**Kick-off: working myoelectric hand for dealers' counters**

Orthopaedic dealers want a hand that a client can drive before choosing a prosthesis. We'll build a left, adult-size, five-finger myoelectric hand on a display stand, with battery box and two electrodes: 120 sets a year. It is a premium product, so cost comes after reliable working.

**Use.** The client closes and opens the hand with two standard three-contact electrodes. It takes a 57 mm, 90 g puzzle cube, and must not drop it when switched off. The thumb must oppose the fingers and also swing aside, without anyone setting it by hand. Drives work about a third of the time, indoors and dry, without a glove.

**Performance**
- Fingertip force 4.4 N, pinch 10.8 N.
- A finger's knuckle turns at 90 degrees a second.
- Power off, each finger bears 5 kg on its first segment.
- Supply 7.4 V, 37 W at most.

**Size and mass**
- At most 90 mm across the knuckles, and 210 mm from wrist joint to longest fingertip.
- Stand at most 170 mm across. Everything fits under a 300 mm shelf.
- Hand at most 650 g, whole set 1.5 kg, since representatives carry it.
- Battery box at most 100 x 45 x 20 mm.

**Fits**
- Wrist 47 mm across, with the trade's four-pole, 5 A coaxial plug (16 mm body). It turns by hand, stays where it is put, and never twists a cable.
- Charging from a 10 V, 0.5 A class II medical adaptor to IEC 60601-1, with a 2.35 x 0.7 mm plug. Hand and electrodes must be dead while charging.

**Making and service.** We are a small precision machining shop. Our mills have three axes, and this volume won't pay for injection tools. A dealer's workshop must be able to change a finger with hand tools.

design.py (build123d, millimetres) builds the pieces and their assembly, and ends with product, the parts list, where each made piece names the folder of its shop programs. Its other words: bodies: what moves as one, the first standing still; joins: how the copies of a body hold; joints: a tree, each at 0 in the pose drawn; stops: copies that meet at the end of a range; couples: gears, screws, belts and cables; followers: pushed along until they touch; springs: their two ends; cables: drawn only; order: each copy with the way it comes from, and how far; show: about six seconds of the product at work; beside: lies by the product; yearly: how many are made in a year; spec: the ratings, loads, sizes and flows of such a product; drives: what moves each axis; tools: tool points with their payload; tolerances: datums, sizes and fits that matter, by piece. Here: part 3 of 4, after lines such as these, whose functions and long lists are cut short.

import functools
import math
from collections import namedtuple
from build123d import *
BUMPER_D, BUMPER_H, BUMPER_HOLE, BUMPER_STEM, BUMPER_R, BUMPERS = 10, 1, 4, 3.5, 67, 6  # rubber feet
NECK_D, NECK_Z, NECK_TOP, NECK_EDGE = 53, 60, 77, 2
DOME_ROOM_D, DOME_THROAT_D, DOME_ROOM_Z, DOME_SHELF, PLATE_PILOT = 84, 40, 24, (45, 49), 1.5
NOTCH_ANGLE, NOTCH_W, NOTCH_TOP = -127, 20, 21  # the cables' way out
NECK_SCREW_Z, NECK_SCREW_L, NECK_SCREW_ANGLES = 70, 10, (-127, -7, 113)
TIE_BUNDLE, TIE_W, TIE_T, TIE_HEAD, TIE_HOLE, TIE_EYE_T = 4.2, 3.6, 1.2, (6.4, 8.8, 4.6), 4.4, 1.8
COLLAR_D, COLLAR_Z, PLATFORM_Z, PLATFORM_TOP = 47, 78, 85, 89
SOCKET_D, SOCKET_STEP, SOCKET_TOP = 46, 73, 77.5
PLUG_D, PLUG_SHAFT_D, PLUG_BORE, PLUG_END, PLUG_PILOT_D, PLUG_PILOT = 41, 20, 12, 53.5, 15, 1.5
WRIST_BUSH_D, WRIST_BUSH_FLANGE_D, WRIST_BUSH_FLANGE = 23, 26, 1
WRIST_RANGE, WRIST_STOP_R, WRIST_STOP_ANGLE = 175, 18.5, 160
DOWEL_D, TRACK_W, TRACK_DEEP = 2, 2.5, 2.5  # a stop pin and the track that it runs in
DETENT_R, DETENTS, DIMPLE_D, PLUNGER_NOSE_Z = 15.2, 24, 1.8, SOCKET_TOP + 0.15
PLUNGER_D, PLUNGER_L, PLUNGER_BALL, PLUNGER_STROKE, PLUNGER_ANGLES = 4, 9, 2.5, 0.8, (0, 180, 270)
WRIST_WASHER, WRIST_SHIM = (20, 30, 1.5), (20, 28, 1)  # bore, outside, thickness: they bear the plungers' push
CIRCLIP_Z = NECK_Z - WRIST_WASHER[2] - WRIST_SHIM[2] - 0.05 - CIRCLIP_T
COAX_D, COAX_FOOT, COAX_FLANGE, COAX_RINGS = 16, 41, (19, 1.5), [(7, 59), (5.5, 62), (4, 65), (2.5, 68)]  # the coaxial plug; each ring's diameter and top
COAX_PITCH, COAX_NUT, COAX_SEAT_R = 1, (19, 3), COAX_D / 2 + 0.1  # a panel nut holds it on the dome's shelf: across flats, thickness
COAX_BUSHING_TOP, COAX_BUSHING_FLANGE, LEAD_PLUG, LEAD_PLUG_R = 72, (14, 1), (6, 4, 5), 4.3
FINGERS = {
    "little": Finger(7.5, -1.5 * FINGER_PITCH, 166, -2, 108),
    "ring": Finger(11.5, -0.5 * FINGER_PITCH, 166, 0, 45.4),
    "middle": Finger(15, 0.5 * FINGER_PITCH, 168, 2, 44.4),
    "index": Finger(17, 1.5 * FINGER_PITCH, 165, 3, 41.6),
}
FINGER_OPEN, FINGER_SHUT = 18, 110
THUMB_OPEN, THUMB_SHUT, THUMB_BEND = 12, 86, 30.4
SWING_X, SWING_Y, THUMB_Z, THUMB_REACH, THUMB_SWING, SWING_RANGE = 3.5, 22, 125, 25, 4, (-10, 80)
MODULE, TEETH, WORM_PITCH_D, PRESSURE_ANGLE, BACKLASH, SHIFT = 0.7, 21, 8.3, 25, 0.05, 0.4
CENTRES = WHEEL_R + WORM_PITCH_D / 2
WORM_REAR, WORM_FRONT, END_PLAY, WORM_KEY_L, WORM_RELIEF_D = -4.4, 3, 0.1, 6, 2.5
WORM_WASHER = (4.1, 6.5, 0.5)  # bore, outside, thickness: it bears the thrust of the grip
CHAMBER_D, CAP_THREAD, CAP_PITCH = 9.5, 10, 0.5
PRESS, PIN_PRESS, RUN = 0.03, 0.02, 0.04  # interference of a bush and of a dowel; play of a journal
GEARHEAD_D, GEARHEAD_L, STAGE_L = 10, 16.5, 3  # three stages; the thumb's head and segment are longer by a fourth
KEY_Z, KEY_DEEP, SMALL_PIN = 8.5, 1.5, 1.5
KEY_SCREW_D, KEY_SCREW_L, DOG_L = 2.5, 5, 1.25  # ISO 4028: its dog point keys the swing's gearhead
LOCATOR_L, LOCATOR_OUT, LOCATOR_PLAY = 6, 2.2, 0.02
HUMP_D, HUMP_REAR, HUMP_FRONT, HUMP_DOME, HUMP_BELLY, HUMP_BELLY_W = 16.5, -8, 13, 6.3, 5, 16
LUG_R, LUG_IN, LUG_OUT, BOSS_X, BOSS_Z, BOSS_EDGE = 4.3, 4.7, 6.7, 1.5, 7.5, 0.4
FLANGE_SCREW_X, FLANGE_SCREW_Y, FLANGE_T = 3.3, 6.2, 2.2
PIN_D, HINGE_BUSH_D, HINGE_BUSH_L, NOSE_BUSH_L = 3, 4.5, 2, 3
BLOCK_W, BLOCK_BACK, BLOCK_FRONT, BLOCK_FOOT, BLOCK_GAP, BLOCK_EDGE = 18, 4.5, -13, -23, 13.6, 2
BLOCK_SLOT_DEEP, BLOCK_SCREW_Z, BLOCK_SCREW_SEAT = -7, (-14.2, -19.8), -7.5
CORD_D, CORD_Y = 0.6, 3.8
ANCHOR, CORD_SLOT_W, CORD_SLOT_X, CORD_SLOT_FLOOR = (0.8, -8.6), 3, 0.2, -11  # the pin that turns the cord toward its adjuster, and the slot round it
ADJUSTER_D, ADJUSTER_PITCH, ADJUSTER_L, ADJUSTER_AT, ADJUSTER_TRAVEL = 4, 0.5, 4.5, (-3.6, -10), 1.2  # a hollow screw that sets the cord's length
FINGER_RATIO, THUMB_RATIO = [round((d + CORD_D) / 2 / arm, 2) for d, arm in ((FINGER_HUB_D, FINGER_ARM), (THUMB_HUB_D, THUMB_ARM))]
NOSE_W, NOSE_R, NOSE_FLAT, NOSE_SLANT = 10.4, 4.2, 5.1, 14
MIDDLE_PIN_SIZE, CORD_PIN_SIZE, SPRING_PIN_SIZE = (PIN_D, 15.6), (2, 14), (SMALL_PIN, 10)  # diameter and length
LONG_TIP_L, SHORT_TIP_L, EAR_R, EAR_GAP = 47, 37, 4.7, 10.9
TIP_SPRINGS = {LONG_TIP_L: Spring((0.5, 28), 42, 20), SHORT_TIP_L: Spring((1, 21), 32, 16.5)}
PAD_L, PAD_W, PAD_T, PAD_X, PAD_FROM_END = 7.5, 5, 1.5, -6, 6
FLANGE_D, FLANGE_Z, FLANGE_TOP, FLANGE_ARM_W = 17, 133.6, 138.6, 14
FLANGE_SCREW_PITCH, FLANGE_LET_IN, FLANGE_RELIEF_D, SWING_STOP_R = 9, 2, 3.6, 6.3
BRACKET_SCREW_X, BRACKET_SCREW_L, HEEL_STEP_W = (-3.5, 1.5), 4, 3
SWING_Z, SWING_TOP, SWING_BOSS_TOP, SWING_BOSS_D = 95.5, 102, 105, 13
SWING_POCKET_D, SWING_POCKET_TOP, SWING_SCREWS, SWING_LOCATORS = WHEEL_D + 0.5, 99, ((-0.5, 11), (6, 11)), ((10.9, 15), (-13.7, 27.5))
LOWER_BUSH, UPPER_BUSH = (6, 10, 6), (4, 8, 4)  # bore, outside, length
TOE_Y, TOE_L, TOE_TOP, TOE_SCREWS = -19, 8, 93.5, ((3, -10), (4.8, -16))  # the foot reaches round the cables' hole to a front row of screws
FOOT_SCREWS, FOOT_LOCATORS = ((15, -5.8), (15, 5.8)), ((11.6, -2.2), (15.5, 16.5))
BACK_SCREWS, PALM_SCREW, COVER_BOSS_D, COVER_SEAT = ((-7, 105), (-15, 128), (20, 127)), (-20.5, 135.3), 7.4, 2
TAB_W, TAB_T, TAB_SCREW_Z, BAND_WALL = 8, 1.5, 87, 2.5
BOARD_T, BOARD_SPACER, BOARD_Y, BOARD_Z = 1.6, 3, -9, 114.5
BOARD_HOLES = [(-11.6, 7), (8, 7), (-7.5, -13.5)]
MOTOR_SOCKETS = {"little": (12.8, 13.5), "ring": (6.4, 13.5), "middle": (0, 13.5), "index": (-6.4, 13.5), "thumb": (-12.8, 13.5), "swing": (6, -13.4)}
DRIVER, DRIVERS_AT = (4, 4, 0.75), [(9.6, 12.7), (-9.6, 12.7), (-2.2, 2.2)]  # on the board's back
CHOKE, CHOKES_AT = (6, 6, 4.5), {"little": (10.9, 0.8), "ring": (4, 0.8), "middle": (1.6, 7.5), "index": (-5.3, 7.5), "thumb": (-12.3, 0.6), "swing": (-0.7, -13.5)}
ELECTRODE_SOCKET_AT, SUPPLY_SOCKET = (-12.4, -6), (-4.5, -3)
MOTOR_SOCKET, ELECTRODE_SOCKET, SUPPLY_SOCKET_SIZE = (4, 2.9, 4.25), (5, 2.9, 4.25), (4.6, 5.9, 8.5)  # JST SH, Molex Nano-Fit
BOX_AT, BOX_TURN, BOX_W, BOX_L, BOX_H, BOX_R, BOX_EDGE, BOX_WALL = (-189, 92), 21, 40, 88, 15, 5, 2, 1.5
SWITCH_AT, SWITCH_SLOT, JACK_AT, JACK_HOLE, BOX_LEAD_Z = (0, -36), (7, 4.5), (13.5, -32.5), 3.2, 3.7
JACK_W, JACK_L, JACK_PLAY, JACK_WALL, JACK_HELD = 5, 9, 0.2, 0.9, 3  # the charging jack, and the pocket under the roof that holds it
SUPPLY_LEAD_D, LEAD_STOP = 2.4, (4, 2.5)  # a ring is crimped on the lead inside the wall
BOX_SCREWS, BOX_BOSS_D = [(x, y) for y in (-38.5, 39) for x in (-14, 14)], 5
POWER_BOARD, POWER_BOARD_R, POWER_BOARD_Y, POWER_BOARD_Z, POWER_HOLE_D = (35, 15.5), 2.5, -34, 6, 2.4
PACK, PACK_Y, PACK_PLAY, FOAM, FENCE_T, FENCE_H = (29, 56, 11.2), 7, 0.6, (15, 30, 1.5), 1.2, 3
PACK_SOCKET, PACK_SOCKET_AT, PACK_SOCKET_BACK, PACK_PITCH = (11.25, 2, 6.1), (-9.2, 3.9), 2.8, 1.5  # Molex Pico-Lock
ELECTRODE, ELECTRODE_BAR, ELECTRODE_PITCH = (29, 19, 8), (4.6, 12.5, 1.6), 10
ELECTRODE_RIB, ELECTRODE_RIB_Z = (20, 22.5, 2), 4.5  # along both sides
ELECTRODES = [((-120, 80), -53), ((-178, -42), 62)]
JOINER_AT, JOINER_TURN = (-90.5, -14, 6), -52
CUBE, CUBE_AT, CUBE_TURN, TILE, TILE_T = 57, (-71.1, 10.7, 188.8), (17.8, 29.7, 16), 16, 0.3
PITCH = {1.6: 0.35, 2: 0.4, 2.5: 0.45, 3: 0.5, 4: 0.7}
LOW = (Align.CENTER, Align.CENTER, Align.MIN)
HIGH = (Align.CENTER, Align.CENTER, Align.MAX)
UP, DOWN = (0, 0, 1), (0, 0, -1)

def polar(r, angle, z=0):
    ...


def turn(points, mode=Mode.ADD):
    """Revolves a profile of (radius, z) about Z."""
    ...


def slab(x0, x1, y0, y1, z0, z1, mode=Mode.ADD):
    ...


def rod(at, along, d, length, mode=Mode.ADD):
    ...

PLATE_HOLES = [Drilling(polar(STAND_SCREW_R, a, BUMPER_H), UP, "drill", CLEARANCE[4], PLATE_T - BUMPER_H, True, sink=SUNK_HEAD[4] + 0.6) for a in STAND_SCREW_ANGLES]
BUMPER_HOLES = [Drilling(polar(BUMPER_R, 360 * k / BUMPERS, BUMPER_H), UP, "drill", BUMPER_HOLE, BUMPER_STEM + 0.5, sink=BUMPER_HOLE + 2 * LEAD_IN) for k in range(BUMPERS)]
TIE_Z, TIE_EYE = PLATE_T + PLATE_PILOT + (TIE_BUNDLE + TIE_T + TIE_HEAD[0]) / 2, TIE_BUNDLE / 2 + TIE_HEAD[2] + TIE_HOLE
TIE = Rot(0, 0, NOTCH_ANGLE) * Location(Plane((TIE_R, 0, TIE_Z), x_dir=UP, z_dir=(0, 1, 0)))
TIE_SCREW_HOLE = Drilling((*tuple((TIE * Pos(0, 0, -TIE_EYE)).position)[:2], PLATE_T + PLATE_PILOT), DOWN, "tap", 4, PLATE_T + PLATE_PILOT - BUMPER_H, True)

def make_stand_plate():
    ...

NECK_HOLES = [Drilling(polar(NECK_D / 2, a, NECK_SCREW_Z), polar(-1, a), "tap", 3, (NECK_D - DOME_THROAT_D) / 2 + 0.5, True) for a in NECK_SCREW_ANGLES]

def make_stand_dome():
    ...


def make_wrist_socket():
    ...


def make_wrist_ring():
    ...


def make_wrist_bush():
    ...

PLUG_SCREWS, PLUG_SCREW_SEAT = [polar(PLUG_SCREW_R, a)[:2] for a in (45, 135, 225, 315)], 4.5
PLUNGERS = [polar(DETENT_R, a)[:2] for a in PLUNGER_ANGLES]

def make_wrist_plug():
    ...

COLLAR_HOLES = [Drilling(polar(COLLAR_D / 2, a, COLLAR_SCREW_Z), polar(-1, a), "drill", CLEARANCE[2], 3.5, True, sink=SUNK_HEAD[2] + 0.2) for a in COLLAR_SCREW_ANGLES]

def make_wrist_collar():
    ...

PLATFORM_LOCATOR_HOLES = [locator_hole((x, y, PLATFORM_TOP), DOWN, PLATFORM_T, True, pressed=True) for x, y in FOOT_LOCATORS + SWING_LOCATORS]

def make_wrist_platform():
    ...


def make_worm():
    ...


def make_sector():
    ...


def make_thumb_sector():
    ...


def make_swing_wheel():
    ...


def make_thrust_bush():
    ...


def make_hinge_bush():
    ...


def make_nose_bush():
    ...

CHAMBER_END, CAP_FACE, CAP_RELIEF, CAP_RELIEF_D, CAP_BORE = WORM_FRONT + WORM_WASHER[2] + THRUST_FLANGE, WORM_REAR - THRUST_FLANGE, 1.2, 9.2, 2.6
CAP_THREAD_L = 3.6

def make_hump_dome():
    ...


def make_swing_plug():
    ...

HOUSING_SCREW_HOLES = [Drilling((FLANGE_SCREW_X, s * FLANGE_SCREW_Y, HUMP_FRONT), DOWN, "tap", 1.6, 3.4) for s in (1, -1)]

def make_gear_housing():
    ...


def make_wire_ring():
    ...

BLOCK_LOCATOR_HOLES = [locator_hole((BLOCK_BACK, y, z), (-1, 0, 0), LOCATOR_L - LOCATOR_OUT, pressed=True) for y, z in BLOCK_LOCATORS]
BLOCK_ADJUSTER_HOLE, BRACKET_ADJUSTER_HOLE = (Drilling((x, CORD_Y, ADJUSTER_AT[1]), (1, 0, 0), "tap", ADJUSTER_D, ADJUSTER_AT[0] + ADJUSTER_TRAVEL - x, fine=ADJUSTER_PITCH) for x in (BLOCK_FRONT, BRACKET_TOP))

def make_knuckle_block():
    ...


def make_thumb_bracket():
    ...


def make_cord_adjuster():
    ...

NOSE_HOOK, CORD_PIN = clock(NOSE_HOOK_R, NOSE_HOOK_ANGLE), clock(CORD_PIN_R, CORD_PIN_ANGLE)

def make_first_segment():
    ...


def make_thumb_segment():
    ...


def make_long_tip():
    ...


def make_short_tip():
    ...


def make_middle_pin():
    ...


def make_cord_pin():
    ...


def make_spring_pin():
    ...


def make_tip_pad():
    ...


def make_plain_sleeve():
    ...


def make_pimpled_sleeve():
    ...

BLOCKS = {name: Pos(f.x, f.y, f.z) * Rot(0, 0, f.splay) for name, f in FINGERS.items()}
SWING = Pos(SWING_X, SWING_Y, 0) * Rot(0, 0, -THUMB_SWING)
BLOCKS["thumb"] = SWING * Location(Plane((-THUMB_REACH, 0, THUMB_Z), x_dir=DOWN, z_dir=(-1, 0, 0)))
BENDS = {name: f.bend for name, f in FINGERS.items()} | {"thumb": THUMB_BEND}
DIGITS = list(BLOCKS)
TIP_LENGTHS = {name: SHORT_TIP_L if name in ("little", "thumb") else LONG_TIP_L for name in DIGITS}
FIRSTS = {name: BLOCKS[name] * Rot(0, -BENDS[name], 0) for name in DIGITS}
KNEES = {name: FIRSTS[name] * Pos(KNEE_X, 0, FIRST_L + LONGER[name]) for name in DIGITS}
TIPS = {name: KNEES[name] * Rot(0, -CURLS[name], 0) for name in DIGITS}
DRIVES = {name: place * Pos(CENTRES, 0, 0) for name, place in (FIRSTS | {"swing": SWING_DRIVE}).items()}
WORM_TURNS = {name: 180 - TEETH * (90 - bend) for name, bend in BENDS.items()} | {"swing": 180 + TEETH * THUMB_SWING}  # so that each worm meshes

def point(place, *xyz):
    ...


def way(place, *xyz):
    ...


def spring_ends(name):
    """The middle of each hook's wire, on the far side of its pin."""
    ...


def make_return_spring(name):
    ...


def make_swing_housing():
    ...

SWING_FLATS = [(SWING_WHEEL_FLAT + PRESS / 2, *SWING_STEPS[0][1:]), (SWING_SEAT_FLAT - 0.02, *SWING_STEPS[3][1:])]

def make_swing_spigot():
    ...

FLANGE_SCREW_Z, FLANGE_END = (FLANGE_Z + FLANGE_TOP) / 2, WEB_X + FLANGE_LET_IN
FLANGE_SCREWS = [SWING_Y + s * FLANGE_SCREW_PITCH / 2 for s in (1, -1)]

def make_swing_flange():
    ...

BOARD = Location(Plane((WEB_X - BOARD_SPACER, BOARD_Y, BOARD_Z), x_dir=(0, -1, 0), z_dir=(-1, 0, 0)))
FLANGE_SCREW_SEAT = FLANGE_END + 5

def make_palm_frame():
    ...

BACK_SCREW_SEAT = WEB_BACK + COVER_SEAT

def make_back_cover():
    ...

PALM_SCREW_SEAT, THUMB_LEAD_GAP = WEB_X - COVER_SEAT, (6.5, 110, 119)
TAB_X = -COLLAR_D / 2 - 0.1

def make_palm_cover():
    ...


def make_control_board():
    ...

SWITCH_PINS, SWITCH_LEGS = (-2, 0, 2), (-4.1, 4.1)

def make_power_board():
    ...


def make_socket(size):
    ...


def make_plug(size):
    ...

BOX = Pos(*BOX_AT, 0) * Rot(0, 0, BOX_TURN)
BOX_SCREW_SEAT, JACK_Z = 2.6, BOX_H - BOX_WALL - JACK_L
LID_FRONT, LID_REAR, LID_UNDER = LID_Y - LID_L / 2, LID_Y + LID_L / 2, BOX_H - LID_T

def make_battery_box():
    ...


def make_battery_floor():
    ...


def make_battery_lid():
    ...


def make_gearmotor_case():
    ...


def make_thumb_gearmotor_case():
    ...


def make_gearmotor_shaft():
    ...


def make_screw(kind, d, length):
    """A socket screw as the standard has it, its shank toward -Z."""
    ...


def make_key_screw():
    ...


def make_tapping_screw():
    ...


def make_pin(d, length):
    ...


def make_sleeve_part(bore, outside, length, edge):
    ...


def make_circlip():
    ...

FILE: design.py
def make_plunger_body():
    r = PLUNGER_BALL / 2
    lip = 0.12 * r
    with BuildPart() as body:
        Cylinder(PLUNGER_D / 2, PLUNGER_L, align=HIGH)
        chamfer(body.edges().filter_by(GeomType.CIRCLE), 0.08 * PLUNGER_D)
        rod((0, 0, 0), DOWN, 2 * math.sqrt(r * r - (r - PLUNGER_STROKE - lip) ** 2) + 0.04, lip, Mode.SUBTRACT)  # rolled in, keeps the ball
        rod((0, 0, -lip), DOWN, PLUNGER_BALL + 0.1, 0.6 * PLUNGER_L, Mode.SUBTRACT)  # room for the spring
        slab(-PLUNGER_D, PLUNGER_D, -0.3, 0.3, -PLUNGER_L, 0.7 - PLUNGER_L, Mode.SUBTRACT)
    return body.part


def make_plunger_ball():
    with BuildPart() as ball:
        with Locations((0, 0, PLUNGER_STROKE - PLUNGER_BALL / 2)):
            Sphere(PLUNGER_BALL / 2)
    return ball.part


def make_rubber_foot():
    with BuildPart() as foot:
        stem = BUMPER_HOLE / 2 + 0.15
        turn([(0, -BUMPER_H), (BUMPER_D / 2 - 0.5, -BUMPER_H), (BUMPER_D / 2, 0), (stem, 0), (stem, BUMPER_STEM - 0.8), (stem - 0.5, BUMPER_STEM), (0, BUMPER_STEM)])
    return foot.part


COAX_TOP = DOME_SHELF[1] + COAX_FLANGE[1]
LEAD_PLUGS = [Rot(0, 0, NOTCH_ANGLE + a) * Location(Plane((LEAD_PLUG_R, 0, COAX_FOOT + LEAD_PLUG[2]), x_dir=(0, -1, 0), z_dir=DOWN)) for a in (180, 60, -60)]  # battery and two electrodes


def coax_rings(play):
    """The contact pin's steps, from the bottom up."""
    return [(d / 2 + play, z + 4 * play) for (d, top), (_, foot) in zip(COAX_RINGS, [(0, COAX_TOP), *COAX_RINGS]) for z in (foot, top)]


def make_coaxial_plug():
    r, (w, d, h) = COAX_D / 2, LEAD_PLUG
    with BuildPart() as plug:
        turn([(0, COAX_FOOT), (r - 0.5, COAX_FOOT), (r, COAX_FOOT + 0.5), (r, DOME_SHELF[1]), (COAX_FLANGE[0] / 2, DOME_SHELF[1]), (COAX_FLANGE[0] / 2, COAX_TOP), *coax_rings(0), (0, COAX_RINGS[-1][1])])
        with Locations(*[place * Pos(0, 0, 1) for place in LEAD_PLUGS]):  # keyed sockets for the three leads
            Box(w - 1, d - 1, h, align=LOW, mode=Mode.SUBTRACT)
            Box(0.8, d / 2 + 0.1, h, align=(Align.CENTER, Align.MIN, Align.MIN), mode=Mode.SUBTRACT)
    return plug.part


def make_coaxial_nut():
    with BuildPart() as nut:
        with BuildSketch():
            RegularPolygon(COAX_NUT[0] / 2, 6, major_radius=False)
            Circle(COAX_D / 2, mode=Mode.SUBTRACT)
        extrude(amount=-COAX_NUT[1])
    return nut.part


def make_coaxial_bushing():
    r, flange, mouth, bore = PLUG_BORE / 2 + PIN_PRESS, COAX_BUSHING_FLANGE[0] / 2, PLUG_END - COAX_BUSHING_FLANGE[1], coax_rings(0.03)[1:]
    with BuildPart() as bushing:
        turn([(0, bore[-1][1]), *bore[::-1], (bore[0][0], mouth + 1), (bore[0][0] + 1, mouth), (flange, mouth), (flange, PLUG_END), (r, PLUG_END), (r, COAX_BUSHING_TOP - 0.5), (r - 0.5, COAX_BUSHING_TOP), (0, COAX_BUSHING_TOP)])
    return bushing.part


def make_charging_jack():
    with BuildPart() as jack:  # for a 2.35 x 0.7 barrel plug
        Box(JACK_W, JACK_W, JACK_L, align=LOW)
        rod((0, 0, JACK_L), UP, JACK_HOLE - 0.2, BOX_WALL)  # its nose ends flush with the box
        rod((0, 0, 1.5), UP, 2.4, JACK_L + BOX_WALL, Mode.SUBTRACT)
        rod((0, 0, 1.5), UP, 0.65, JACK_L - 1)
        for s in (1, -1):  # solder tags
            slab(-JACK_W / 2 - 1.2, -JACK_W / 2, s * 1, s * 2, 0, 0.3)
    return jack.part


def make_motor_driver():
    with BuildPart() as chip:
        Box(*DRIVER, align=HIGH)
    return chip.part


def make_motor_choke():
    with BuildPart() as choke:
        Box(*CHOKE, align=LOW)
        chamfer(choke.edges().filter_by(Axis.Z), 1)
    return choke.part


def make_switch_body():
    with BuildPart() as body:
        Box(8.6, 4.4, 4.5, align=LOW)
        slab(-2.1, 2.1, -0.85, 0.85, 3.5, 5, Mode.SUBTRACT)
        for x in SWITCH_PINS:
            slab(x - 0.3, x + 0.3, -0.2, 0.2, -3.2, 0)
        for x in SWITCH_LEGS:
            slab(x - 0.15, x + 0.15, -0.55, 0.55, -3, 0)
    return body.part


def make_switch_lever():
    with BuildPart() as lever:
        slab(-2, 0, -0.75, 0.75, 3.55, 8.5)
    return lever.part


def make_battery_pack():
    with BuildPart() as pack:
        Box(*PACK, align=LOW)
        fillet(pack.edges().filter_by(Axis.Y), 1.5)
    return pack.part


def make_foam_pad():
    with BuildPart() as pad:  # squeezed by a third
        Box(*FOAM, align=HIGH)
    return pad.part


def make_cable_tie():
    r, (head_l, _, head_h) = TIE_BUNDLE / 2, TIE_HEAD
    with BuildPart() as tie:
        with Locations((-r - TIE_T / 2, 0, -r - head_h / 2)):
            Box(*TIE_HEAD)
            fillet(tie.edges().filter_by(Axis.Z), head_l / 5)
            Box(2 * TIE_T, TIE_W + 0.6, head_h, mode=Mode.SUBTRACT)
            Box(TIE_T, TIE_W, head_h)  # the tail, cut flush
        with BuildSketch(Plane.XZ):  # the strap
            Circle(r + TIE_T)
            Rectangle(r + TIE_T, r + TIE_T, align=Align.MAX)
            Circle(r, mode=Mode.SUBTRACT)
            Rectangle(r, r, align=Align.MAX, mode=Mode.SUBTRACT)
        extrude(amount=TIE_W / 2, both=True)
        with BuildSketch(Plane((-r - TIE_T / 2 - head_l / 2, 0, -TIE_EYE), (0, 1, 0), (1, 0, 0))):  # the eye
            Circle(TIE_HOLE)
            Rectangle(1.4 * TIE_HOLE, TIE_HOLE + 1, align=(Align.CENTER, Align.MIN))
            Circle(TIE_HOLE / 2, mode=Mode.SUBTRACT)
        extrude(amount=TIE_EYE_T)
    return tie.part


def make_electrode_case():
    with BuildPart() as case:
        with BuildSketch():
            RectangleRounded(ELECTRODE[0] - 5, ELECTRODE[1], 3)
        extrude(amount=ELECTRODE[2] - 2)
        with BuildSketch(Plane.XY.offset(ELECTRODE[2] - 4.5)):
            RectangleRounded(ELECTRODE[0], ELECTRODE[1] - 2.5, 4)
        extrude(amount=4.5)
        fillet(case.edges().group_by(Axis.Z)[-1], 1)
        with BuildSketch(Plane.XY.offset(ELECTRODE_RIB_Z)):
            RectangleRounded(*ELECTRODE_RIB[:2], 1.5)
        extrude(amount=ELECTRODE_RIB[2])
    return case.part


def make_electrode_bar():
    with BuildPart() as bar:
        with BuildSketch():
            SlotOverall(ELECTRODE_BAR[1], ELECTRODE_BAR[0], rotation=90)
        extrude(amount=ELECTRODE_BAR[2])
        fillet(bar.edges().group_by(Axis.Z)[-1], 1.2)
    return bar.part


def make_cube():
    side, cell = CUBE - 2 * TILE_T, CUBE / 3
    faces = [Plane((0, 0, 0), z_dir=n).offset(side / 2) for n in ((1, 0, 0), (-1, 0, 0), (0, 1, 0), (0, -1, 0), UP, DOWN)]
    with BuildPart() as cube:
        Box(side, side, side)
        fillet(cube.edges(), 1)
        with BuildSketch(*faces):
            with GridLocations(cell, 0, 2, 1):
                Rectangle(0.7, CUBE)
            with GridLocations(0, cell, 1, 2):
                Rectangle(CUBE, 0.7)
        extrude(amount=-1.5, mode=Mode.SUBTRACT)
        with BuildSketch(*faces):
            with GridLocations(cell - 0.3, cell - 0.3, 3, 3):
                RectangleRounded(TILE, TILE, 2.2)
        extrude(amount=TILE_T)
    return cube.part


# ================================================================ assembly
def driven(at, along, sunk=0):
    """The place of a screw whose head bears at a point, that far in, and whose shank points along a direction."""
    return Location(Plane(Vector(at) + Vector(along) * sunk, z_dir=-Vector(along)))


def crosswise(x, z, length):
    """The place of a pin or bush that lies along Y, centred on a digit."""
    return Location(Plane((x, -length / 2, z), z_dir=(0, 1, 0)))


def spring_place(name):
    a, b = spring_ends(name)
    return Location(Plane(a, x_dir=way(TIPS[name], 0, 1, 0).cross(b - a), z_dir=b - a))


SECTOR_PLACES = {name: BLOCKS[name] * Location(Plane((0, 0, 0), x_dir=(-1, 0, 0), z_dir=(0, 1, 0))) for name in DIGITS}
CAPS = [DRIVES[name] * Pos(0, 0, CAP_FACE) for name in DRIVES]
KEY_TOP, SPRINGS = GEARHEAD_D / 2 - KEY_DEEP, {name: f"{name.capitalize()} spring" for name in DIGITS}
FAST_DRIVES = [*FINGERS, "swing"]
SLEEVED = {"middle": "Plain sleeve", "index": "Pimpled sleeve"}
BALL_Z = SOCKET_TOP - DIMPLE_D / 2 + PLUNGER_BALL / 2 * math.sqrt(2) + 0.01
ON_BOARD = BOARD * Pos(0, 0, BOARD_T)
POWER = BOX * Pos(0, POWER_BOARD_Y, POWER_BOARD_Z)
PACK_PLUG = POWER * Location(Plane((PACK_SOCKET_AT[0], PACK_SOCKET_AT[1] - PACK_SOCKET_BACK, BOARD_T + PACK_SOCKET[1] / 2), x_dir=(-1, 0, 0), z_dir=(0, 1, 0)))
SWITCH, JACK = BOX * Pos(*SWITCH_AT, POWER_BOARD_Z + BOARD_T), BOX * Pos(*JACK_AT, JACK_Z)
ELECTRODE_PLACES = [Pos(*at, 0) * Rot(0, 0, angle) for at, angle in ELECTRODES]

if __name__ == "__main__":
    block, finger_sector, housing, dome, worm, thrust_bush, hinge_bush = make_knuckle_block(), make_sector(), make_gear_housing(), make_hump_dome(), make_worm(), make_thrust_bush(), make_hinge_bush()
    motor_case, motor_shaft, wire_ring, segment, pad = make_gearmotor_case(), make_gearmotor_shaft(), make_wire_ring(), make_first_segment(), make_tip_pad()
    long_tip, short_tip, nose_bush = make_long_tip(), make_short_tip(), make_nose_bush()
    knuckle_pin, key_pin, locator, adjuster = make_pin(PIN_D, BLOCK_W), make_pin(SMALL_PIN, 4), make_pin(SMALL_PIN, LOCATOR_L), make_cord_adjuster()
    rubber_foot, lead_plug, bracket_screw = make_rubber_foot(), make_plug(LEAD_PLUG), make_screw("ISO4026", 3, BRACKET_SCREW_L)
    middle_pin, cord_pin, hook_pin = make_middle_pin(), make_cord_pin(), make_spring_pin()
    segment_screw, block_screw, small_screw = make_screw("ISO4762", 1.6, 5), make_screw("ISO4762", 2.5, 16), make_screw("ISO4762", 2, 8)
    cover_screw, plug_screw, foot_screw, swing_screw = make_screw("ISO7380", 2.5, 6), make_screw("ISO4762", 3, 6), make_screw("ISO10642", 3, 10), make_screw("ISO10642", 2.5, 8)
    collar_screw, neck_screw, stand_screw, box_screw = make_screw("ISO10642", 2, 6), make_screw("ISO4026", 3, NECK_SCREW_L), make_screw("ISO10642", 4, 20), make_tapping_screw()

    plunger, ball, spacer = make_plunger_body(), make_plunger_ball(), make_sleeve_part(2.2, 4, BOARD_SPACER, 0.1)
    motor_socket, motor_plug, motor_driver = make_socket(MOTOR_SOCKET), make_plug(MOTOR_SOCKET), make_motor_driver()
    electrode, electrode_bar = make_electrode_case(), make_electrode_bar()
    toe_screw, worm_washer, choke = make_screw("ISO4762", 3, 8), make_sleeve_part(*WORM_WASHER, 0.05), make_motor_choke()
    assembly = Compound(children=[
        Location() * make_stand_plate(),  # Stand plate-1
        Location() * make_stand_dome(),  # Stand dome-1
        *[driven(h.at, h.along, 0.3) * stand_screw for h in PLATE_HOLES],  # Stand screw
        *[Pos(*h.at) * rubber_foot for h in BUMPER_HOLES],  # Rubber foot
        Location() * make_coaxial_plug(),  # Coaxial plug-1
        Pos(0, 0, DOME_SHELF[0]) * make_coaxial_nut(),  # Coaxial nut-1
        *[place * lead_plug for place in LEAD_PLUGS],  # Lead plug
        Location() * make_coaxial_bushing(),  # Coaxial bushing-1
        TIE * make_cable_tie(),  # Cable tie-1
        driven(TIE_SCREW_HOLE.at, DOWN, -TIE_EYE_T) * make_screw("ISO4762", 4, 10),  # Tie screw-1
        *[driven(h.at, h.along) * neck_screw for h in NECK_HOLES],  # Neck screw
        Location() * make_wrist_socket(),  # Wrist socket-1
        Location() * make_wrist_ring(),  # Wrist ring-1
        Pos(0, 0, COLLAR_Z - WRIST_BUSH_FLANGE) * make_wrist_bush(),  # Wrist bush-1
        Location() * make_wrist_plug(),  # Wrist plug-1
        Pos(0, 0, NECK_Z - WRIST_WASHER[2]) * make_sleeve_part(*WRIST_WASHER, 0.1),  # Wrist washer-1
        Pos(0, 0, NECK_Z - WRIST_WASHER[2] - WRIST_SHIM[2]) * make_sleeve_part(*WRIST_SHIM, 0.05),  # Wrist shim-1
        Pos(0, 0, CIRCLIP_Z) * make_circlip(),  # Wrist circlip-1
        Pos(*polar(WRIST_STOP_R, WRIST_STOP_ANGLE, SOCKET_TOP - 2)) * make_pin(DOWEL_D, 8),  # Wrist stop-1
        *[Pos(x, y, PLUNGER_NOSE_Z) * Rot(180, 0, 0) * plunger for x, y in PLUNGERS],  # Plunger body
        *[Pos(x, y, BALL_Z + PLUNGER_STROKE - PLUNGER_BALL / 2) * Rot(180, 0, 0) * ball for x, y in PLUNGERS],  # Plunger ball
        Location() * make_wrist_collar(),  # Wrist collar-1
        *[driven(h.at, h.along, 0.1) * collar_screw for h in COLLAR_HOLES],  # Collar screw
        Location() * make_wrist_platform(),  # Wrist platform-1
        *[driven((x, y, COLLAR_Z), UP, PLUG_SCREW_SEAT) * plug_screw for x, y in PLUG_SCREWS],  # Platform screw
        *[driven(h.at, h.along, LOCATOR_L - LOCATOR_OUT) * locator for h in PLATFORM_LOCATOR_HOLES],  # Locating pin
        *[BLOCKS[name] * driven(h.at, h.along, h.depth) * locator for name in FINGERS for h in BLOCK_LOCATOR_HOLES],  # Locating pin
        Location() * make_palm_frame(),  # Palm frame-1
        *[driven((x, y, PLATFORM_Z), UP, 0.1) * foot_screw for x, y in FOOT_SCREWS],  # Frame screw
        *[driven((x, y, TOE_TOP), DOWN) * toe_screw for x, y in TOE_SCREWS],  # Toe screw
        Location() * make_swing_housing(),  # Swing housing-1
        *[driven((x, y, PLATFORM_Z), UP, 0.1) * swing_screw for x, y in SWING_SCREWS],  # Swing screw
        Pos(SWING_X, SWING_Y, SWING_POCKET_TOP) * make_sleeve_part(*LOWER_BUSH, 0.3),  # Lower swing bush-1
        Pos(SWING_X, SWING_Y, FLANGE_Z) * make_sleeve_part(*UPPER_BUSH, 0.3),  # Upper swing bush-1
        SWING * Pos(0, 0, SWING_Z) * Rot(0, 0, 90) * make_swing_wheel(),  # Swing wheel-1
        SWING * Rot(0, 0, 90) * make_swing_spigot(),  # Swing spigot-1
        DRIVES["swing"] * make_swing_plug(),  # Swing plug-1
        Location() * make_swing_flange(),  # Swing flange-1
        Pos(SWING_X + SWING_STOP_R, SWING_Y, FLANGE_Z - 2) * make_pin(DOWEL_D, 6),  # Swing stop-1
        *[driven((FLANGE_SCREW_SEAT, y, FLANGE_SCREW_Z), (-1, 0, 0)) * small_screw for y in FLANGE_SCREWS],  # Flange screw
        BLOCKS["thumb"] * make_thumb_bracket(),  # Thumb bracket-1
        *[BLOCKS["thumb"] * driven((x, -SWING_FLATS[1][0], -THUMB_REACH), (0, 1, 0), -BRACKET_SCREW_L) * bracket_screw for x in BRACKET_SCREW_X],  # Bracket screw
        *[BLOCKS[name] * block for name in FINGERS],  # Knuckle block
        *[BLOCKS[name] * driven((BLOCK_SCREW_SEAT, 0, z), (1, 0, 0)) * block_screw for name in FINGERS for z in BLOCK_SCREW_Z],  # Block screw
        *[SECTOR_PLACES[name] * finger_sector for name in FINGERS],  # Sector
        SECTOR_PLACES["thumb"] * make_thumb_sector(),  # Thumb sector-1
        *[BLOCKS[name] * driven((ADJUSTER_AT[0], CORD_Y, ADJUSTER_AT[1]), (1, 0, 0)) * adjuster for name in DIGITS],  # Cord adjuster
        *[BLOCKS[name] * crosswise(0, 0, BLOCK_W) * knuckle_pin for name in DIGITS],  # Knuckle pin
        *[FIRSTS[name] * housing for name in DIGITS],  # Gear housing
        *[DRIVES[name] * dome for name in DIGITS],  # Hump dome
        *[DRIVES[name] * Rot(0, 0, WORM_TURNS[name]) * worm for name in DRIVES],  # Worm
        *[DRIVES[name] * Pos(0, 0, WORM_FRONT) * worm_washer for name in DRIVES],  # Worm washer
        *[DRIVES[name] * Pos(0, 0, CHAMBER_END) * Rot(180, 0, 0) * thrust_bush for name in DRIVES],  # Thrust bush
        *[place * thrust_bush for place in CAPS],  # Thrust bush
        *[DRIVES[name] * motor_case for name in FAST_DRIVES],  # Gearmotor case
        *[DRIVES[name] * Rot(0, 0, WORM_TURNS[name]) * motor_shaft for name in FAST_DRIVES],  # Gearmotor shaft
        DRIVES["thumb"] * make_thumb_gearmotor_case(),  # Thumb gearmotor case-1
        DRIVES["thumb"] * Rot(0, 0, WORM_TURNS["thumb"]) * make_gearmotor_shaft(),  # Thumb gearmotor shaft-1
        *[DRIVES[name] * Location(Plane((KEY_TOP, 0, KEY_Z), z_dir=(1, 0, 0))) * key_pin for name in DIGITS],  # Key pin
        DRIVES["swing"] * driven(((GEARHEAD_D - RUN) / 2, 0, KEY_Z), (-1, 0, 0), DOG_L - KEY_SCREW_L) * make_key_screw(),  # Key screw-1
        *[DRIVES[name] * Pos(0, 0, KEY_Z) * wire_ring for name in DIGITS],  # Wire ring
        *[FIRSTS[name] * Pos(0, s * (LUG_IN + LUG_OUT) / 2, 0) * crosswise(0, 0, HINGE_BUSH_L) * hinge_bush for name in DIGITS for s in (1, -1)],  # Hinge bush
        *[KNEES[name] * Pos(0, s * (NOSE_W - NOSE_BUSH_L) / 2, 0) * crosswise(0, 0, NOSE_BUSH_L) * nose_bush for name in DIGITS for s in (1, -1)],  # Nose bush
        *[FIRSTS[name] * segment for name in FINGERS],  # First segment
        FIRSTS["thumb"] * make_thumb_segment(),  # Thumb segment-1
        *[FIRSTS[name] * driven(h.at, h.along, -FLANGE_T) * segment_screw for name in DIGITS for h in HOUSING_SCREW_HOLES],  # Segment screw
        *[KNEES[name] * crosswise(*NOSE_HOOK, SPRING_PIN_SIZE[1]) * hook_pin for name in DIGITS],  # Spring pin
        *[TIPS[name] * crosswise(*TIP_SPRINGS[TIP_LENGTHS[name]].hook, SPRING_PIN_SIZE[1]) * hook_pin for name in DIGITS],  # Spring pin
        *[TIPS[name] * long_tip for name in DIGITS if TIP_LENGTHS[name] == LONG_TIP_L],  # Long tip
        *[TIPS[name] * short_tip for name in DIGITS if TIP_LENGTHS[name] == SHORT_TIP_L],  # Short tip
        *[TIPS[name] * crosswise(0, 0, MIDDLE_PIN_SIZE[1]) * middle_pin for name in DIGITS],  # Middle pin
        *[TIPS[name] * crosswise(*CORD_PIN, CORD_PIN_SIZE[1]) * cord_pin for name in DIGITS],  # Cord pin
        *[BLOCKS[name] * crosswise(*ANCHOR, CORD_PIN_SIZE[1]) * cord_pin for name in DIGITS],  # Cord pin
        *[TIPS[name] * Location(Plane((PAD_X, 0, TIP_LENGTHS[name] - PAD_FROM_END), x_dir=UP, z_dir=(-1, 0, 0))) * pad for name in DIGITS],  # Tip pad
        spring_place("little") * make_return_spring("little"),  # Little spring-1
        spring_place("ring") * make_return_spring("ring"),  # Ring spring-1
        spring_place("middle") * make_return_spring("middle"),  # Middle spring-1
        spring_place("index") * make_return_spring("index"),  # Index spring-1
        spring_place("thumb") * make_return_spring("thumb"),  # Thumb spring-1
        TIPS["middle"] * make_plain_sleeve(),  # Plain sleeve-1
        TIPS["index"] * make_pimpled_sleeve(),  # Pimpled sleeve-1
        BOARD * make_control_board(),  # Control board-1
        *[BOARD * Pos(x, y, 0) * motor_driver for x, y in DRIVERS_AT],  # Motor driver
        *[ON_BOARD * Pos(x, y, 0) * choke for x, y in CHOKES_AT.values()],  # Motor choke
        *[BOARD * Pos(x, y, -BOARD_SPACER) * spacer for x, y in BOARD_HOLES],  # Board spacer
        *[ON_BOARD * Pos(x, y, 0) * small_screw for x, y in BOARD_HOLES],  # Board screw
        *[ON_BOARD * Pos(x, y, 0) * motor_socket for x, y in MOTOR_SOCKETS.values()],  # Motor socket
        *[ON_BOARD * Pos(x, y, 0) * motor_plug for x, y in MOTOR_SOCKETS.values()],  # Motor plug
        ON_BOARD * Pos(*ELECTRODE_SOCKET_AT, 0) * make_socket(ELECTRODE_SOCKET),  # Electrode socket-1
        ON_BOARD * Pos(*ELECTRODE_SOCKET_AT, 0) * make_plug(ELECTRODE_SOCKET),  # Electrode plug-1
        ON_BOARD * Pos(*SUPPLY_SOCKET, 0) * make_socket(SUPPLY_SOCKET_SIZE),  # Supply socket-1
        ON_BOARD * Pos(*SUPPLY_SOCKET, 0) * make_plug(SUPPLY_SOCKET_SIZE),  # Supply plug-1
        Location() * make_back_cover(),  # Back cover-1
        Location() * make_palm_cover(),  # Palm cover-1
        *[driven((BACK_SCREW_SEAT, y, z), (-1, 0, 0)) * cover_screw for y, z in BACK_SCREWS],  # Cover screw
        driven((PALM_SCREW_SEAT, *PALM_SCREW), (1, 0, 0)) * cover_screw,  # Cover screw-4
        driven((TAB_X - TAB_T, 0, TAB_SCREW_Z), (1, 0, 0)) * make_screw("ISO4762", 2.5, 5),  # Tab screw-1
        BOX * make_battery_box(),  # Battery box-1
        BOX * make_battery_floor(),  # Battery floor-1
        BOX * make_battery_lid(),  # Battery lid-1
        BOX * Pos(0, PACK_Y, BOX_WALL) * make_battery_pack(),  # Battery pack-1
        BOX * Pos(0, PACK_Y, LID_UNDER) * make_foam_pad(),  # Foam pad-1
        POWER * make_power_board(),  # Power board-1
        PACK_PLUG * make_socket(PACK_SOCKET),  # Pack socket-1
        PACK_PLUG * make_plug(PACK_SOCKET),  # Pack plug-1
        BOX * Location(Plane((0, BOX_WALL - BOX_L / 2, BOX_LEAD_Z), z_dir=(0, 1, 0))) * make_sleeve_part(SUPPLY_LEAD_D, *LEAD_STOP, 0.2),  # Lead stop-1
        JACK * make_charging_jack(),  # Charging jack-1
        SWITCH * make_switch_body(),  # Switch body-1
        SWITCH * make_switch_lever(),  # Switch lever-1
        *[BOX * driven((x, y, BOX_SCREW_SEAT), UP) * box_screw for x, y in BOX_SCREWS],  # Box screw
        *[place * electrode for place in ELECTRODE_PLACES],  # Electrode case
        *[place * Pos(k * ELECTRODE_PITCH, 0, ELECTRODE[2]) * electrode_bar for place in ELECTRODE_PLACES for k in (-1, 0, 1)],  # Electrode bar
        Pos(*JOINER_AT) * Rot(0, 0, JOINER_TURN) * Rot(0, 90, 0) * Pos(0, 0, -6) * make_sleeve_part(2.6, 5.5, 12, 0.6),  # Cable joiner-1
        Pos(*CUBE_AT) * Rot(*CUBE_TURN) * make_cube(),  # Cube-1
    ])


# ================================================================ the product
def copies(kind, *numbers):
    return [f"{kind}-{n}" for n in numbers]


def first(kind, count):
    return copies(kind, *range(1, count + 1))


def made(name, material, finish, **more):
    return {name: {"folder": name.lower().replace(" ", "_"), "material": material, "finish": finish, **more}}


def bought(name, what, finish="stainless steel", **more):
    return {name: {"bought": what, "finish": finish, **more}}


def dowel(name, d, length):
    return bought(name, f"hardened dowel pin {d} m6 x {length}, steel, ISO 8734", "blackened steel", material="steel")


def cap_thread(male, place=Location()):
    return [{"male": male, "d": CAP_THREAD, "pitch": CAP_PITCH, "from": point(place, 0, 0, CAP_FACE if male else HUMP_REAR), "to": point(place, 0, 0, HUMP_REAR + (CAP_RELIEF if male else CAP_THREAD_L))}]


def adjuster_thread(hole=None):
    ends = (hole.at, (hole.at[0] + hole.depth, *hole.at[1:])) if hole else ((0, 0, 0), (0, 0, ADJUSTER_L))
    return [{"male": not hole, "d": ADJUSTER_D, "pitch": ADJUSTER_PITCH, "from": ends[0], "to": ends[1]}]


ALLOY, ALUMINIUM, BRONZE, ACETAL, NYLON = "aluminium 7075-T6", "aluminium 6061-T6", "phosphor bronze", "acetal (POM)", "PA12"
CASE_STEEL, PIN_STEEL = "case-hardening steel 16MnCr5", "stainless steel 420"
BLACK, BLACK_NYLON, CREAM, PALE, TAN, IVORY = "black anodised", "#1d1e20 plastic", "#d6cfba plastic", "#d9d6c0 plastic", "#b58e6b plastic", "#e8e2cf plastic"
# The motor has 4.9 ohm and 120 uH, and gives 4.3 mN m an ampere: 1.5 mN m continuously, and 2.6 for a third of the time, as the ratings count. The listed speeds are 13,500 and 14,150 rpm, held by PWM.
# The 43:1 head passes 73% and bears 0.1 N m, or 0.15 briefly; the thumb's 86:1 passes 65% and bears 0.15, or 0.2 briefly; both take 15,000 rpm briefly. The greased worm gives 8 times the head's torque.
# Behind its choke a stalled motor takes a mean 0.95 to 1.05 A, and the thumb's 0.85 A, which keeps each head within its limit.
GEARMOTOR, THUMB_GEARMOTOR = (f"coreless DC motor 12 x 17, 7.2 V 0.6 A, with {ratio}:1 planetary gearbox 10 x {length:g}, front flange cross-drilled 1.5 to order" for ratio, length in ((43, GEARHEAD_L), (86, GEARHEAD_L + STAGE_L)))
FAST_RATING, THUMB_RATING = {"rated": 0.61, "peak": 1, "speed": 90}, {"rated": 1.17, "peak": 1.6, "speed": 47}
PLUNGER, SLIDE_SWITCH = "ball plunger M4 x 9, slot, steel, reinforced spring 12 to 22 N, with locking patch", "slide switch SPDT, 8.6 x 4.4, 2 mm travel, lever 4"
MYO = "myoelectric electrode with amplifier, 5 to 9 V 2 mA, three steel contacts"
PIECES = {
    **made("Stand plate", ACETAL, CREAM), **made("Stand dome", ACETAL, CREAM),
    **made("Wrist socket", ACETAL, CREAM), **made("Wrist ring", CASE_STEEL, "blackened steel"), **made("Wrist bush", ACETAL, "white plastic"), **made("Wrist plug", ALUMINIUM, BLACK),
    **made("Wrist collar", ALUMINIUM, BLACK), **made("Wrist platform", ALLOY, BLACK), **made("Palm frame", ALLOY, BLACK),
    **made("Swing housing", ALLOY, BLACK, threads=cap_thread(False, DRIVES["swing"])), **made("Swing plug", ALLOY, BLACK, threads=cap_thread(True)),
    **made("Swing wheel", BRONZE, "bronze"), **made("Swing spigot", "stainless steel 303", "stainless steel"),
    **made("Swing flange", ALLOY, "aluminium"), **made("Thumb bracket", ALLOY, "aluminium", threads=adjuster_thread(BRACKET_ADJUSTER_HOLE)),
    **made("Knuckle block", ALLOY, BLACK, threads=adjuster_thread(BLOCK_ADJUSTER_HOLE)), **made("Sector", BRONZE, "bronze"), **made("Worm", CASE_STEEL, "steel"),
    **made("Gear housing", ALLOY, BLACK, threads=cap_thread(False, Pos(CENTRES, 0, 0))), **made("Hump dome", ALLOY, BLACK, threads=cap_thread(True)),
    **made("Thrust bush", BRONZE, "bronze"), **made("Hinge bush", BRONZE, "bronze"), **made("Nose bush", BRONZE, "bronze"),
    **made("Middle pin", PIN_STEEL, "blackened steel"), **made("Cord pin", PIN_STEEL, "blackened steel"), **made("Spring pin", PIN_STEEL, "blackened steel"),
    **made("Wire ring", "stainless spring steel 301", "stainless steel", flexible=True),
    **made("First segment", NYLON, BLACK_NYLON), **made("Long tip", NYLON, BLACK_NYLON), **made("Short tip", NYLON, BLACK_NYLON),
    **made("Tip pad", "rubber NBR", "black rubber"), **made("Plain sleeve", "silicone", PALE), **made("Pimpled sleeve", "silicone", PALE),
    **{piece: words for name in DIGITS for piece, words in made(SPRINGS[name], "stainless steel 304", "stainless steel").items()},
    **made("Back cover", NYLON, BLACK_NYLON), **made("Palm cover", NYLON, BLACK_NYLON),
    **made("Control board", "FR4", "FR4"), **made("Power board", "FR4", "FR4"),
    **made("Battery box", NYLON, TAN), **made("Battery floor", NYLON, TAN), **made("Battery lid", NYLON, TAN),
    **made("Thumb sector", BRONZE, "bronze"), **made("Cord adjuster", "stainless steel 303", "stainless steel", threads=adjuster_thread()), **made("Thumb segment", NYLON, BLACK_NYLON),
    **bought("Gearmotor case", GEARMOTOR, material="steel", grams=16.7), **bought("Gearmotor shaft", GEARMOTOR, material="steel", grams=0.3),
    **bought("Thumb gearmotor case", THUMB_GEARMOTOR, material="steel", grams=17.7), **bought("Thumb gearmotor shaft", THUMB_GEARMOTOR, material="steel", grams=0.3),
    **bought("Stand screw", "ISO10642 M4x20"), **bought("Neck screw", "ISO4026 M3x10", "blackened steel"), **bought("Collar screw", "ISO10642 M2x6", "blackened steel"),
    **bought("Platform screw", "ISO4762 M3x6"), **bought("Frame screw", "ISO10642 M3x10"), **bought("Toe screw", "ISO4762 M3x8"), **bought("Swing screw", "ISO10642 M2.5x8"),
    **bought("Flange screw", "ISO4762 M2x8"), **bought("Board screw", "ISO4762 M2x8"), **bought("Block screw", "ISO4762 M2.5x16", "blackened steel"),
    **bought("Tie screw", "ISO4762 M4x10"), **bought("Segment screw", "ISO4762 M1.6x5", "blackened steel"),
    **bought("Cover screw", "ISO7380 M2.5x6", "blackened steel"), **bought("Tab screw", "ISO4762 M2.5x5", "blackened steel"), **bought("Box screw", "TAPPING 2.2x9.5"),
    **dowel("Wrist stop", DOWEL_D, 8), **dowel("Swing stop", DOWEL_D, 6), **dowel("Knuckle pin", PIN_D, BLOCK_W),
    **bought("Key pin", "ISO2338 1.5x4"), **bought("Locating pin", "ISO2338 1.5x6"), **bought("Bracket screw", "ISO4026 M3x4", "blackened steel"),
    **bought("Key screw", "set screw with dog point M2.5 x 5, steel, ISO 4028", "blackened steel", material="steel",
             threads=[{"male": True, "d": KEY_SCREW_D, "pitch": PITCH[KEY_SCREW_D], "from": [0, 0, 0], "to": [0, 0, DOG_L - KEY_SCREW_L]}]),
    **bought("Worm washer", "thrust washer 4.1 x 6.5 x 0.5, graphite-filled polyamide", "black plastic", material="PA6"),
    **bought("Wrist washer", "thrust washer 20 x 30 x 1.5, bearing polymer", "white plastic", material=ACETAL), **bought("Wrist shim", "shim ring 20 x 28 x 1, steel, DIN 988", "steel", material="steel"),
    **bought("Rubber foot", "push-in rubber foot 10 x 1, stem for a 4 mm hole", "black rubber", material="rubber"),
    **bought("Coaxial plug", "coaxial plug for a myoelectric wrist, slip ring connector, 4 pole, 5 A, with three keyed sockets", "black plastic", material="PA6", grams=4,
             threads=[{"male": True, "d": COAX_D, "pitch": COAX_PITCH, "from": [0, 0, COAX_FOOT], "to": [0, 0, DOME_SHELF[1] - 2]}]),
    **bought("Coaxial nut", "panel nut M16 x 1, 19 across flats, nylon", "black plastic", material="PA6", threads=[{"male": False, "d": COAX_D, "pitch": COAX_PITCH, "from": [0, 0, 0], "to": [0, 0, -COAX_NUT[1]]}]),
    **bought("Coaxial bushing", "coaxial bushing for a myoelectric wrist, slip ring connector, 4 pole, 5 A, with leads", "black plastic", material="PA6", grams=3),
    **bought("Lead plug", "keyed cable plug for the coaxial plug's base, 3 pole, 5 A", "black plastic", material="PA6"),
    **bought("Charging jack", "DC jack for a 2.35 x 0.7 plug, 1 A, with solder tags", "black plastic", material="PA6"),
    **bought("Wrist circlip", "shaft circlip DIN 471 20 x 1.2", "blackened steel", material="spring steel", flexible=True),
    **bought("Plunger body", PLUNGER, "blackened steel", material="steel", threads=[{"male": True, "d": PLUNGER_D, "pitch": PITCH[PLUNGER_D], "from": [0, 0, 0], "to": [0, 0, -PLUNGER_L]}]),
    **bought("Plunger ball", PLUNGER, "steel", material="steel"),
    **bought("Lower swing bush", "sintered bronze bush 6 x 10 x 6", "bronze", material="sintered bronze"),
    **bought("Upper swing bush", "sintered bronze bush 4 x 8 x 4", "bronze", material="sintered bronze"),
    **bought("Board spacer", "round spacer M2 x 3, 4 across, nylon", "white plastic", material="PA6"),
    **bought("Motor driver", "dual H-bridge chip DRV8833RTYR, 2.7 to 10.8 V, 1.5 A a bridge, WQFN 4 x 4", "black plastic", material="PA6"),
    **bought("Motor choke", "shielded choke TDK VLS6045EX-101M, 100 uH, 1.1 A, 6 x 6 x 4.5", "black plastic", material="ferrite", grams=0.6),
    **bought("Motor socket", "connector JST SH BM02B-SRSS-TB socket, 2 pole, 1 A", IVORY, material="PA6"), **bought("Motor plug", "connector JST SHR-02V-S-B plug, 2 pole, 1 A", IVORY, material="PA6"),
    **bought("Electrode socket", "connector JST SH BM03B-SRSS-TB socket, 3 pole, 1 A", IVORY, material="PA6"), **bought("Electrode plug", "connector JST SHR-03V-S-B plug, 3 pole, 1 A", IVORY, material="PA6"),
    **bought("Supply socket", "connector Molex Nano-Fit 105309 header, 2 pole, 8 A", "black plastic", material="PA6"), **bought("Supply plug", "connector Molex Nano-Fit 105307 plug, 2 pole, 8 A", "black plastic", material="PA6"),
    **bought("Pack socket", "connector Molex Pico-Lock 504050 header, 5 pole, 6 A on paired pins", "black plastic", material="PA6"), **bought("Pack plug", "connector Molex Pico-Lock 504051 plug, 5 pole, 6 A on paired pins", "black plastic", material="PA6"),
    **bought("Cable tie", "nylon cable tie with an eye for M4, 3.6 wide, drawn tight round three cables", "white plastic", material="PA6"), **bought("Lead stop", "crimp ring for 2.4 mm cable, 4 x 2.5", "brass", material="brass C260"),
    **bought("Foam pad", "self-adhesive foam pad 15 x 30 x 1.5", "black rubber", material="foam"),
    **bought("Battery pack", "lithium polymer battery pack 2S 7.4 V 800 mAh 10 C with protection board, balancer and 10k thermistor", "#b9bcc2 plastic", material="ABS", grams=36),
    **bought("Switch body", SLIDE_SWITCH, material="steel", grams=0.4), **bought("Switch lever", SLIDE_SWITCH, "black plastic", material="PA6"),
    **bought("Electrode case", MYO, TAN, material="ABS", grams=4), **bought("Electrode bar", MYO, material="stainless steel 316"),
    **bought("Cable joiner", "clear cable marker sleeve 5.5 x 12", "#cfd0d8 plastic", material="PVC"),
    **bought("Cube", "3 x 3 puzzle cube, 57 mm", "#d2381c plastic", material="ABS", grams=90, prop=True),
}

NUMBER = {name: k + 1 for k, name in enumerate(DRIVES)}
TIP_COPIES = dict(zip([n for n in DIGITS if TIP_LENGTHS[n] == LONG_TIP_L] + [n for n in DIGITS if TIP_LENGTHS[n] == SHORT_TIP_L], first("Long tip", 3) + first("Short tip", 2)))
SEGMENT_COPIES = {name: f"First segment-{NUMBER[name]}" for name in FINGERS} | {"thumb": "Thumb segment-1"}
BLOCK_COPIES = {name: f"Knuckle block-{NUMBER[name]}" for name in FINGERS} | {"thumb": "Thumb bracket-1"}
WHEELS = {name: f"Sector-{NUMBER[name]}" for name in FINGERS} | {"thumb": "Thumb sector-1", "swing": "Swing wheel-1"}
LOCATORS = {name: copies("Locating pin", 2 * NUMBER[name] + 3, 2 * NUMBER[name] + 4) for name in FINGERS}
BOARD_SOCKETS = [*first("Motor socket", 6), "Electrode socket-1", "Supply socket-1"]
MOTORS = {name: [f"Gearmotor case-{k}", f"Gearmotor shaft-{k}"] for k, name in enumerate(FAST_DRIVES, 1)} | {"thumb": ["Thumb gearmotor case-1", "Thumb gearmotor shaft-1"]}
DETENT_BALLS = dict(zip(("first", "second", "third"), first("Plunger ball", 3)))
BASES = {name: "palm" for name in FINGERS} | {"thumb": "thumb base"}
CARRIERS = {name: f"{name} segment" for name in DIGITS} | {"swing": "palm"}
AXES = {name: f"{name} knuckle" for name in DIGITS} | {"swing": "thumb swing"}
LIMITS = {name: (FINGER_OPEN, FINGER_SHUT, FINGER_RATIO) for name in FINGERS} | {"thumb": (THUMB_OPEN, THUMB_SHUT, THUMB_RATIO)}
CUBE_OUT, CUBE_TRAVEL = way(Rot(*CUBE_TURN), -1, 0, 0), 70

bodies = {
    "stand": ["Stand plate-1"],
    "palm": ["Wrist plug-1", "Wrist circlip-1", "Wrist shim-1", "Wrist washer-1", "Coaxial bushing-1", *first("Locating pin", 12), "Wrist stop-1", *first("Plunger body", 3), "Wrist collar-1", *first("Collar screw", 4), "Wrist platform-1", *first("Platform screw", 4),
             "Palm frame-1", *first("Frame screw", 2), *first("Toe screw", 2), "Swing housing-1", "Key screw-1", *first("Swing screw", 2), "Lower swing bush-1", "Upper swing bush-1", "Swing plug-1", "Swing flange-1", "Swing stop-1",
             *first("Flange screw", 2), *first("Block screw", 8), "Control board-1", *first("Motor driver", 3), *first("Motor choke", 6), *first("Board spacer", 3), *first("Board screw", 3), *first("Motor socket", 6), *first("Motor plug", 6),
             "Electrode socket-1", "Electrode plug-1", "Supply socket-1", "Supply plug-1", "Back cover-1", "Palm cover-1", *first("Cover screw", 4), "Tab screw-1"],
    "thumb base": ["Swing spigot-1", "Swing wheel-1", *first("Bracket screw", 2)],
    **{f"{which} ball": [ball] for which, ball in DETENT_BALLS.items()}, "switch lever": ["Switch lever-1"], "cube": ["Cube-1"],
}

joints = [
    {"name": "wrist", "type": "hinge", "on": "stand", "moves": "palm", "at": [0, 0, COLLAR_Z], "axis": UP, "range": [-WRIST_RANGE, WRIST_RANGE], "holds_by": ["Plunger ball-1", "Wrist ring-1"]},
    *[{"name": f"{which} detent", "type": "slide", "on": "palm", "moves": f"{which} ball", "at": [x, y, BALL_Z], "axis": UP, "range": [0, PLUNGER_STROKE]} for which, (x, y) in zip(DETENT_BALLS, PLUNGERS)],
    {"name": "thumb swing", "type": "hinge", "on": "palm", "moves": "thumb base", "at": [SWING_X, SWING_Y, THUMB_Z], "axis": DOWN, "range": SWING_RANGE},
    {"name": "switch", "type": "slide", "on": "stand", "moves": "switch lever", "at": SWITCH.position, "axis": way(BOX, 1, 0, 0), "range": [0, 2], "holds_by": ["Switch lever-1", "Switch body-1"]},
    {"name": "cube", "type": "slide", "on": "palm", "moves": "cube", "at": CUBE_AT, "axis": CUBE_OUT, "range": [0, CUBE_TRAVEL], "loose": True},
]
joins = [
    ["Wrist bush-1", "Wrist socket-1", "press"], ["Wrist bush-1", "Wrist ring-1", "press"], ["Wrist stop-1", "Wrist plug-1", "press"], ["Wrist circlip-1", "Wrist plug-1", "snap"],
    ["Lower swing bush-1", "Swing housing-1", "press"], ["Upper swing bush-1", "Swing flange-1", "press"], ["Swing stop-1", "Swing flange-1", "press"],
    ["Swing wheel-1", "Swing spigot-1", "press"], ["Coaxial bushing-1", "Wrist plug-1", "press"],
    *[[pin, "Wrist platform-1", "press"] for pin in first("Locating pin", 4)], *[[pin, BLOCK_COPIES[name], "press"] for name in FINGERS for pin in LOCATORS[name]],
    *[[foot, "Stand plate-1", "press"] for foot in first("Rubber foot", BUMPERS)], *[[plug, "Coaxial plug-1", "press"] for plug in first("Lead plug", 3)],
    *[[part, "Control board-1", "solder"] for part in BOARD_SOCKETS + first("Motor driver", 3) + first("Motor choke", 6)],
    *[[f"{kind} plug-{k}", f"{kind} socket-{k}", "press"] for kind, count in (("Motor", 6), ("Electrode", 1), ("Supply", 1), ("Pack", 1)) for k in range(1, count + 1)],  # pushed in by hand, and the last two latch
    ["Switch body-1", "Power board-1", "solder"], ["Pack socket-1", "Power board-1", "solder"], ["Battery lid-1", "Battery box-1", "snap"], ["Foam pad-1", "Battery lid-1", "glue"],
]
stops = [*[{"joint": "wrist", "at": side * WRIST_RANGE, "between": ["Wrist stop-1", "Wrist ring-1"]} for side in (1, -1)],
         *[{"joint": "thumb swing", "at": end, "between": ["Thumb bracket-1", "Swing stop-1"]} for end in SWING_RANGE]]
couples, springs, drives = [], [], []

# Each digit finds its zero on its open stop, at half current, and its place is timed from there. A finger shuts on its block's brow; the thumb stalls on the fingers.
for name, k in NUMBER.items():
    (shell, cap), wheel = (f"Gear housing-{k}", f"Hump dome-{k}") if name in DIGITS else ("Swing housing-1", "Swing plug-1"), WHEELS[name]
    bodies.setdefault(CARRIERS[name], []).extend([MOTORS[name][0], *copies("Thrust bush", k, k + 6)])
    bodies[f"{name} worm"] = [f"Worm-{k}", f"Worm washer-{k}", MOTORS[name][1]]
    joins += [[f"Thrust bush-{k}", shell, "press"], [f"Thrust bush-{k + 6}", cap, "press"]]
    couples.append({"follows": f"{name} worm", "drive": AXES[name], "ratio": TEETH, "between": [f"Worm-{k}", wheel]})
    drives.append({"joint": AXES[name], "by": MOTORS[name], **(THUMB_RATING if name == "thumb" else FAST_RATING)})
    if name in DIGITS:
        (opened, shut, ratio), tube, tip_copy, axis = LIMITS[name], SEGMENT_COPIES[name], TIP_COPIES[name], way(BLOCKS[name], 0, -1, 0)
        lug_bushes, nose_bushes, cover = copies("Hinge bush", 2 * k - 1, 2 * k), copies("Nose bush", 2 * k - 1, 2 * k), copies(SLEEVED[name], 1) if name in SLEEVED else []
        travel = [round(limit - BENDS[name], 1) for limit in (opened, shut)]
        bodies[BASES[name]] += [BLOCK_COPIES[name], wheel, f"Knuckle pin-{k}", f"Cord pin-{k + 5}", f"Cord adjuster-{k}"]
        bodies[CARRIERS[name]] += [shell, cap, f"Key pin-{k}", f"Wire ring-{k}", tube, f"Spring pin-{k}", *lug_bushes, *nose_bushes, *copies("Segment screw", 2 * k - 1, 2 * k)]
        bodies[f"{name} tip"] = [tip_copy, f"Middle pin-{k}", f"Cord pin-{k}", f"Spring pin-{k + 5}", f"Tip pad-{k}", f"{SPRINGS[name]}-1", *cover]
        joints += [
            {"name": AXES[name], "type": "hinge", "on": BASES[name], "moves": CARRIERS[name], "at": BLOCKS[name].position, "axis": axis, "range": travel},
            {"name": f"{name} curl", "type": "hinge", "on": CARRIERS[name], "moves": f"{name} tip", "at": TIPS[name].position, "axis": axis, "range": [round(ratio * end, 2) for end in travel]},
        ]
        stops += [{"joint": AXES[name], "at": end, "between": [shell, BLOCK_COPIES[name]]} for end in travel[:1 if name == "thumb" else 2]]
        stops.append({"joint": f"{name} curl", "at": round(ratio * travel[0], 2), "between": [tip_copy, tube]})
        joins += [
            *[[pin, BLOCK_COPIES[name], "press"] for pin in (f"Knuckle pin-{k}", f"Cord pin-{k + 5}")], [f"Wire ring-{k}", shell, "snap"], [f"Spring pin-{k}", tube, "press"], [f"Tip pad-{k}", tip_copy, "glue"],
            *[[bush, shell, "press"] for bush in lug_bushes], *[[bush, tube, "press"] for bush in nose_bushes],
            *[[other, tip_copy, "press"] for other in (f"Middle pin-{k}", f"Cord pin-{k}", f"Spring pin-{k + 5}", *cover)],  # a sleeve is stretched on, and drawn as moulded
        ]
        couples.append({"follows": f"{name} curl", "drive": AXES[name], "ratio": ratio, "cable": True})  # the cord's arm varies, so the tip strays up to 7 degrees from this ratio
        # There is one spring for long tips and one for short; each copy is named for its fitted length, and is listed with the tip though it hangs between two links
        springs.append({"copy": f"{SPRINGS[name]}-1", "from": [CARRIERS[name], spring_ends(name)[0]], "to": [f"{name} tip", spring_ends(name)[1]]})
    joints.append({"name": f"{name} worm", "type": "hinge", "on": CARRIERS[name], "moves": f"{name} worm", "at": DRIVES[name].position, "axis": way(DRIVES[name], 0, 0, 1)})


def cable(d, finish, *runs):
    """A smooth cable through runs of (body, place, points in that place's frame); a point's fourth entry, if it has one, is its heading."""
    spots = [(body, point(place, *xyz[:3])) for body, place, points in runs for xyz in points]
    headings = [[way(place, *heading) for heading in xyz[3:]] for _, place, points in runs for xyz in points]
    steps = [(b - a).normalized() for (_, a), (_, b) in zip(spots, spots[1:])]
    ways = [steps[0], *((a + b).normalized() for a, b in zip(steps, steps[1:])), steps[-1]]
    ways = [given[0] if given else along for given, along in zip(headings, ways)]
    return {"d": d, "finish": finish, "through": [[body, [round(v, 2) for v in at], [round(v, 3) for v in along]] for (body, at), along in zip(spots, ways)]}


def round_hub(r, y, *angles):
    return [(x, y, z) for x, z, _ in (polar(r, a) for a in angles)]
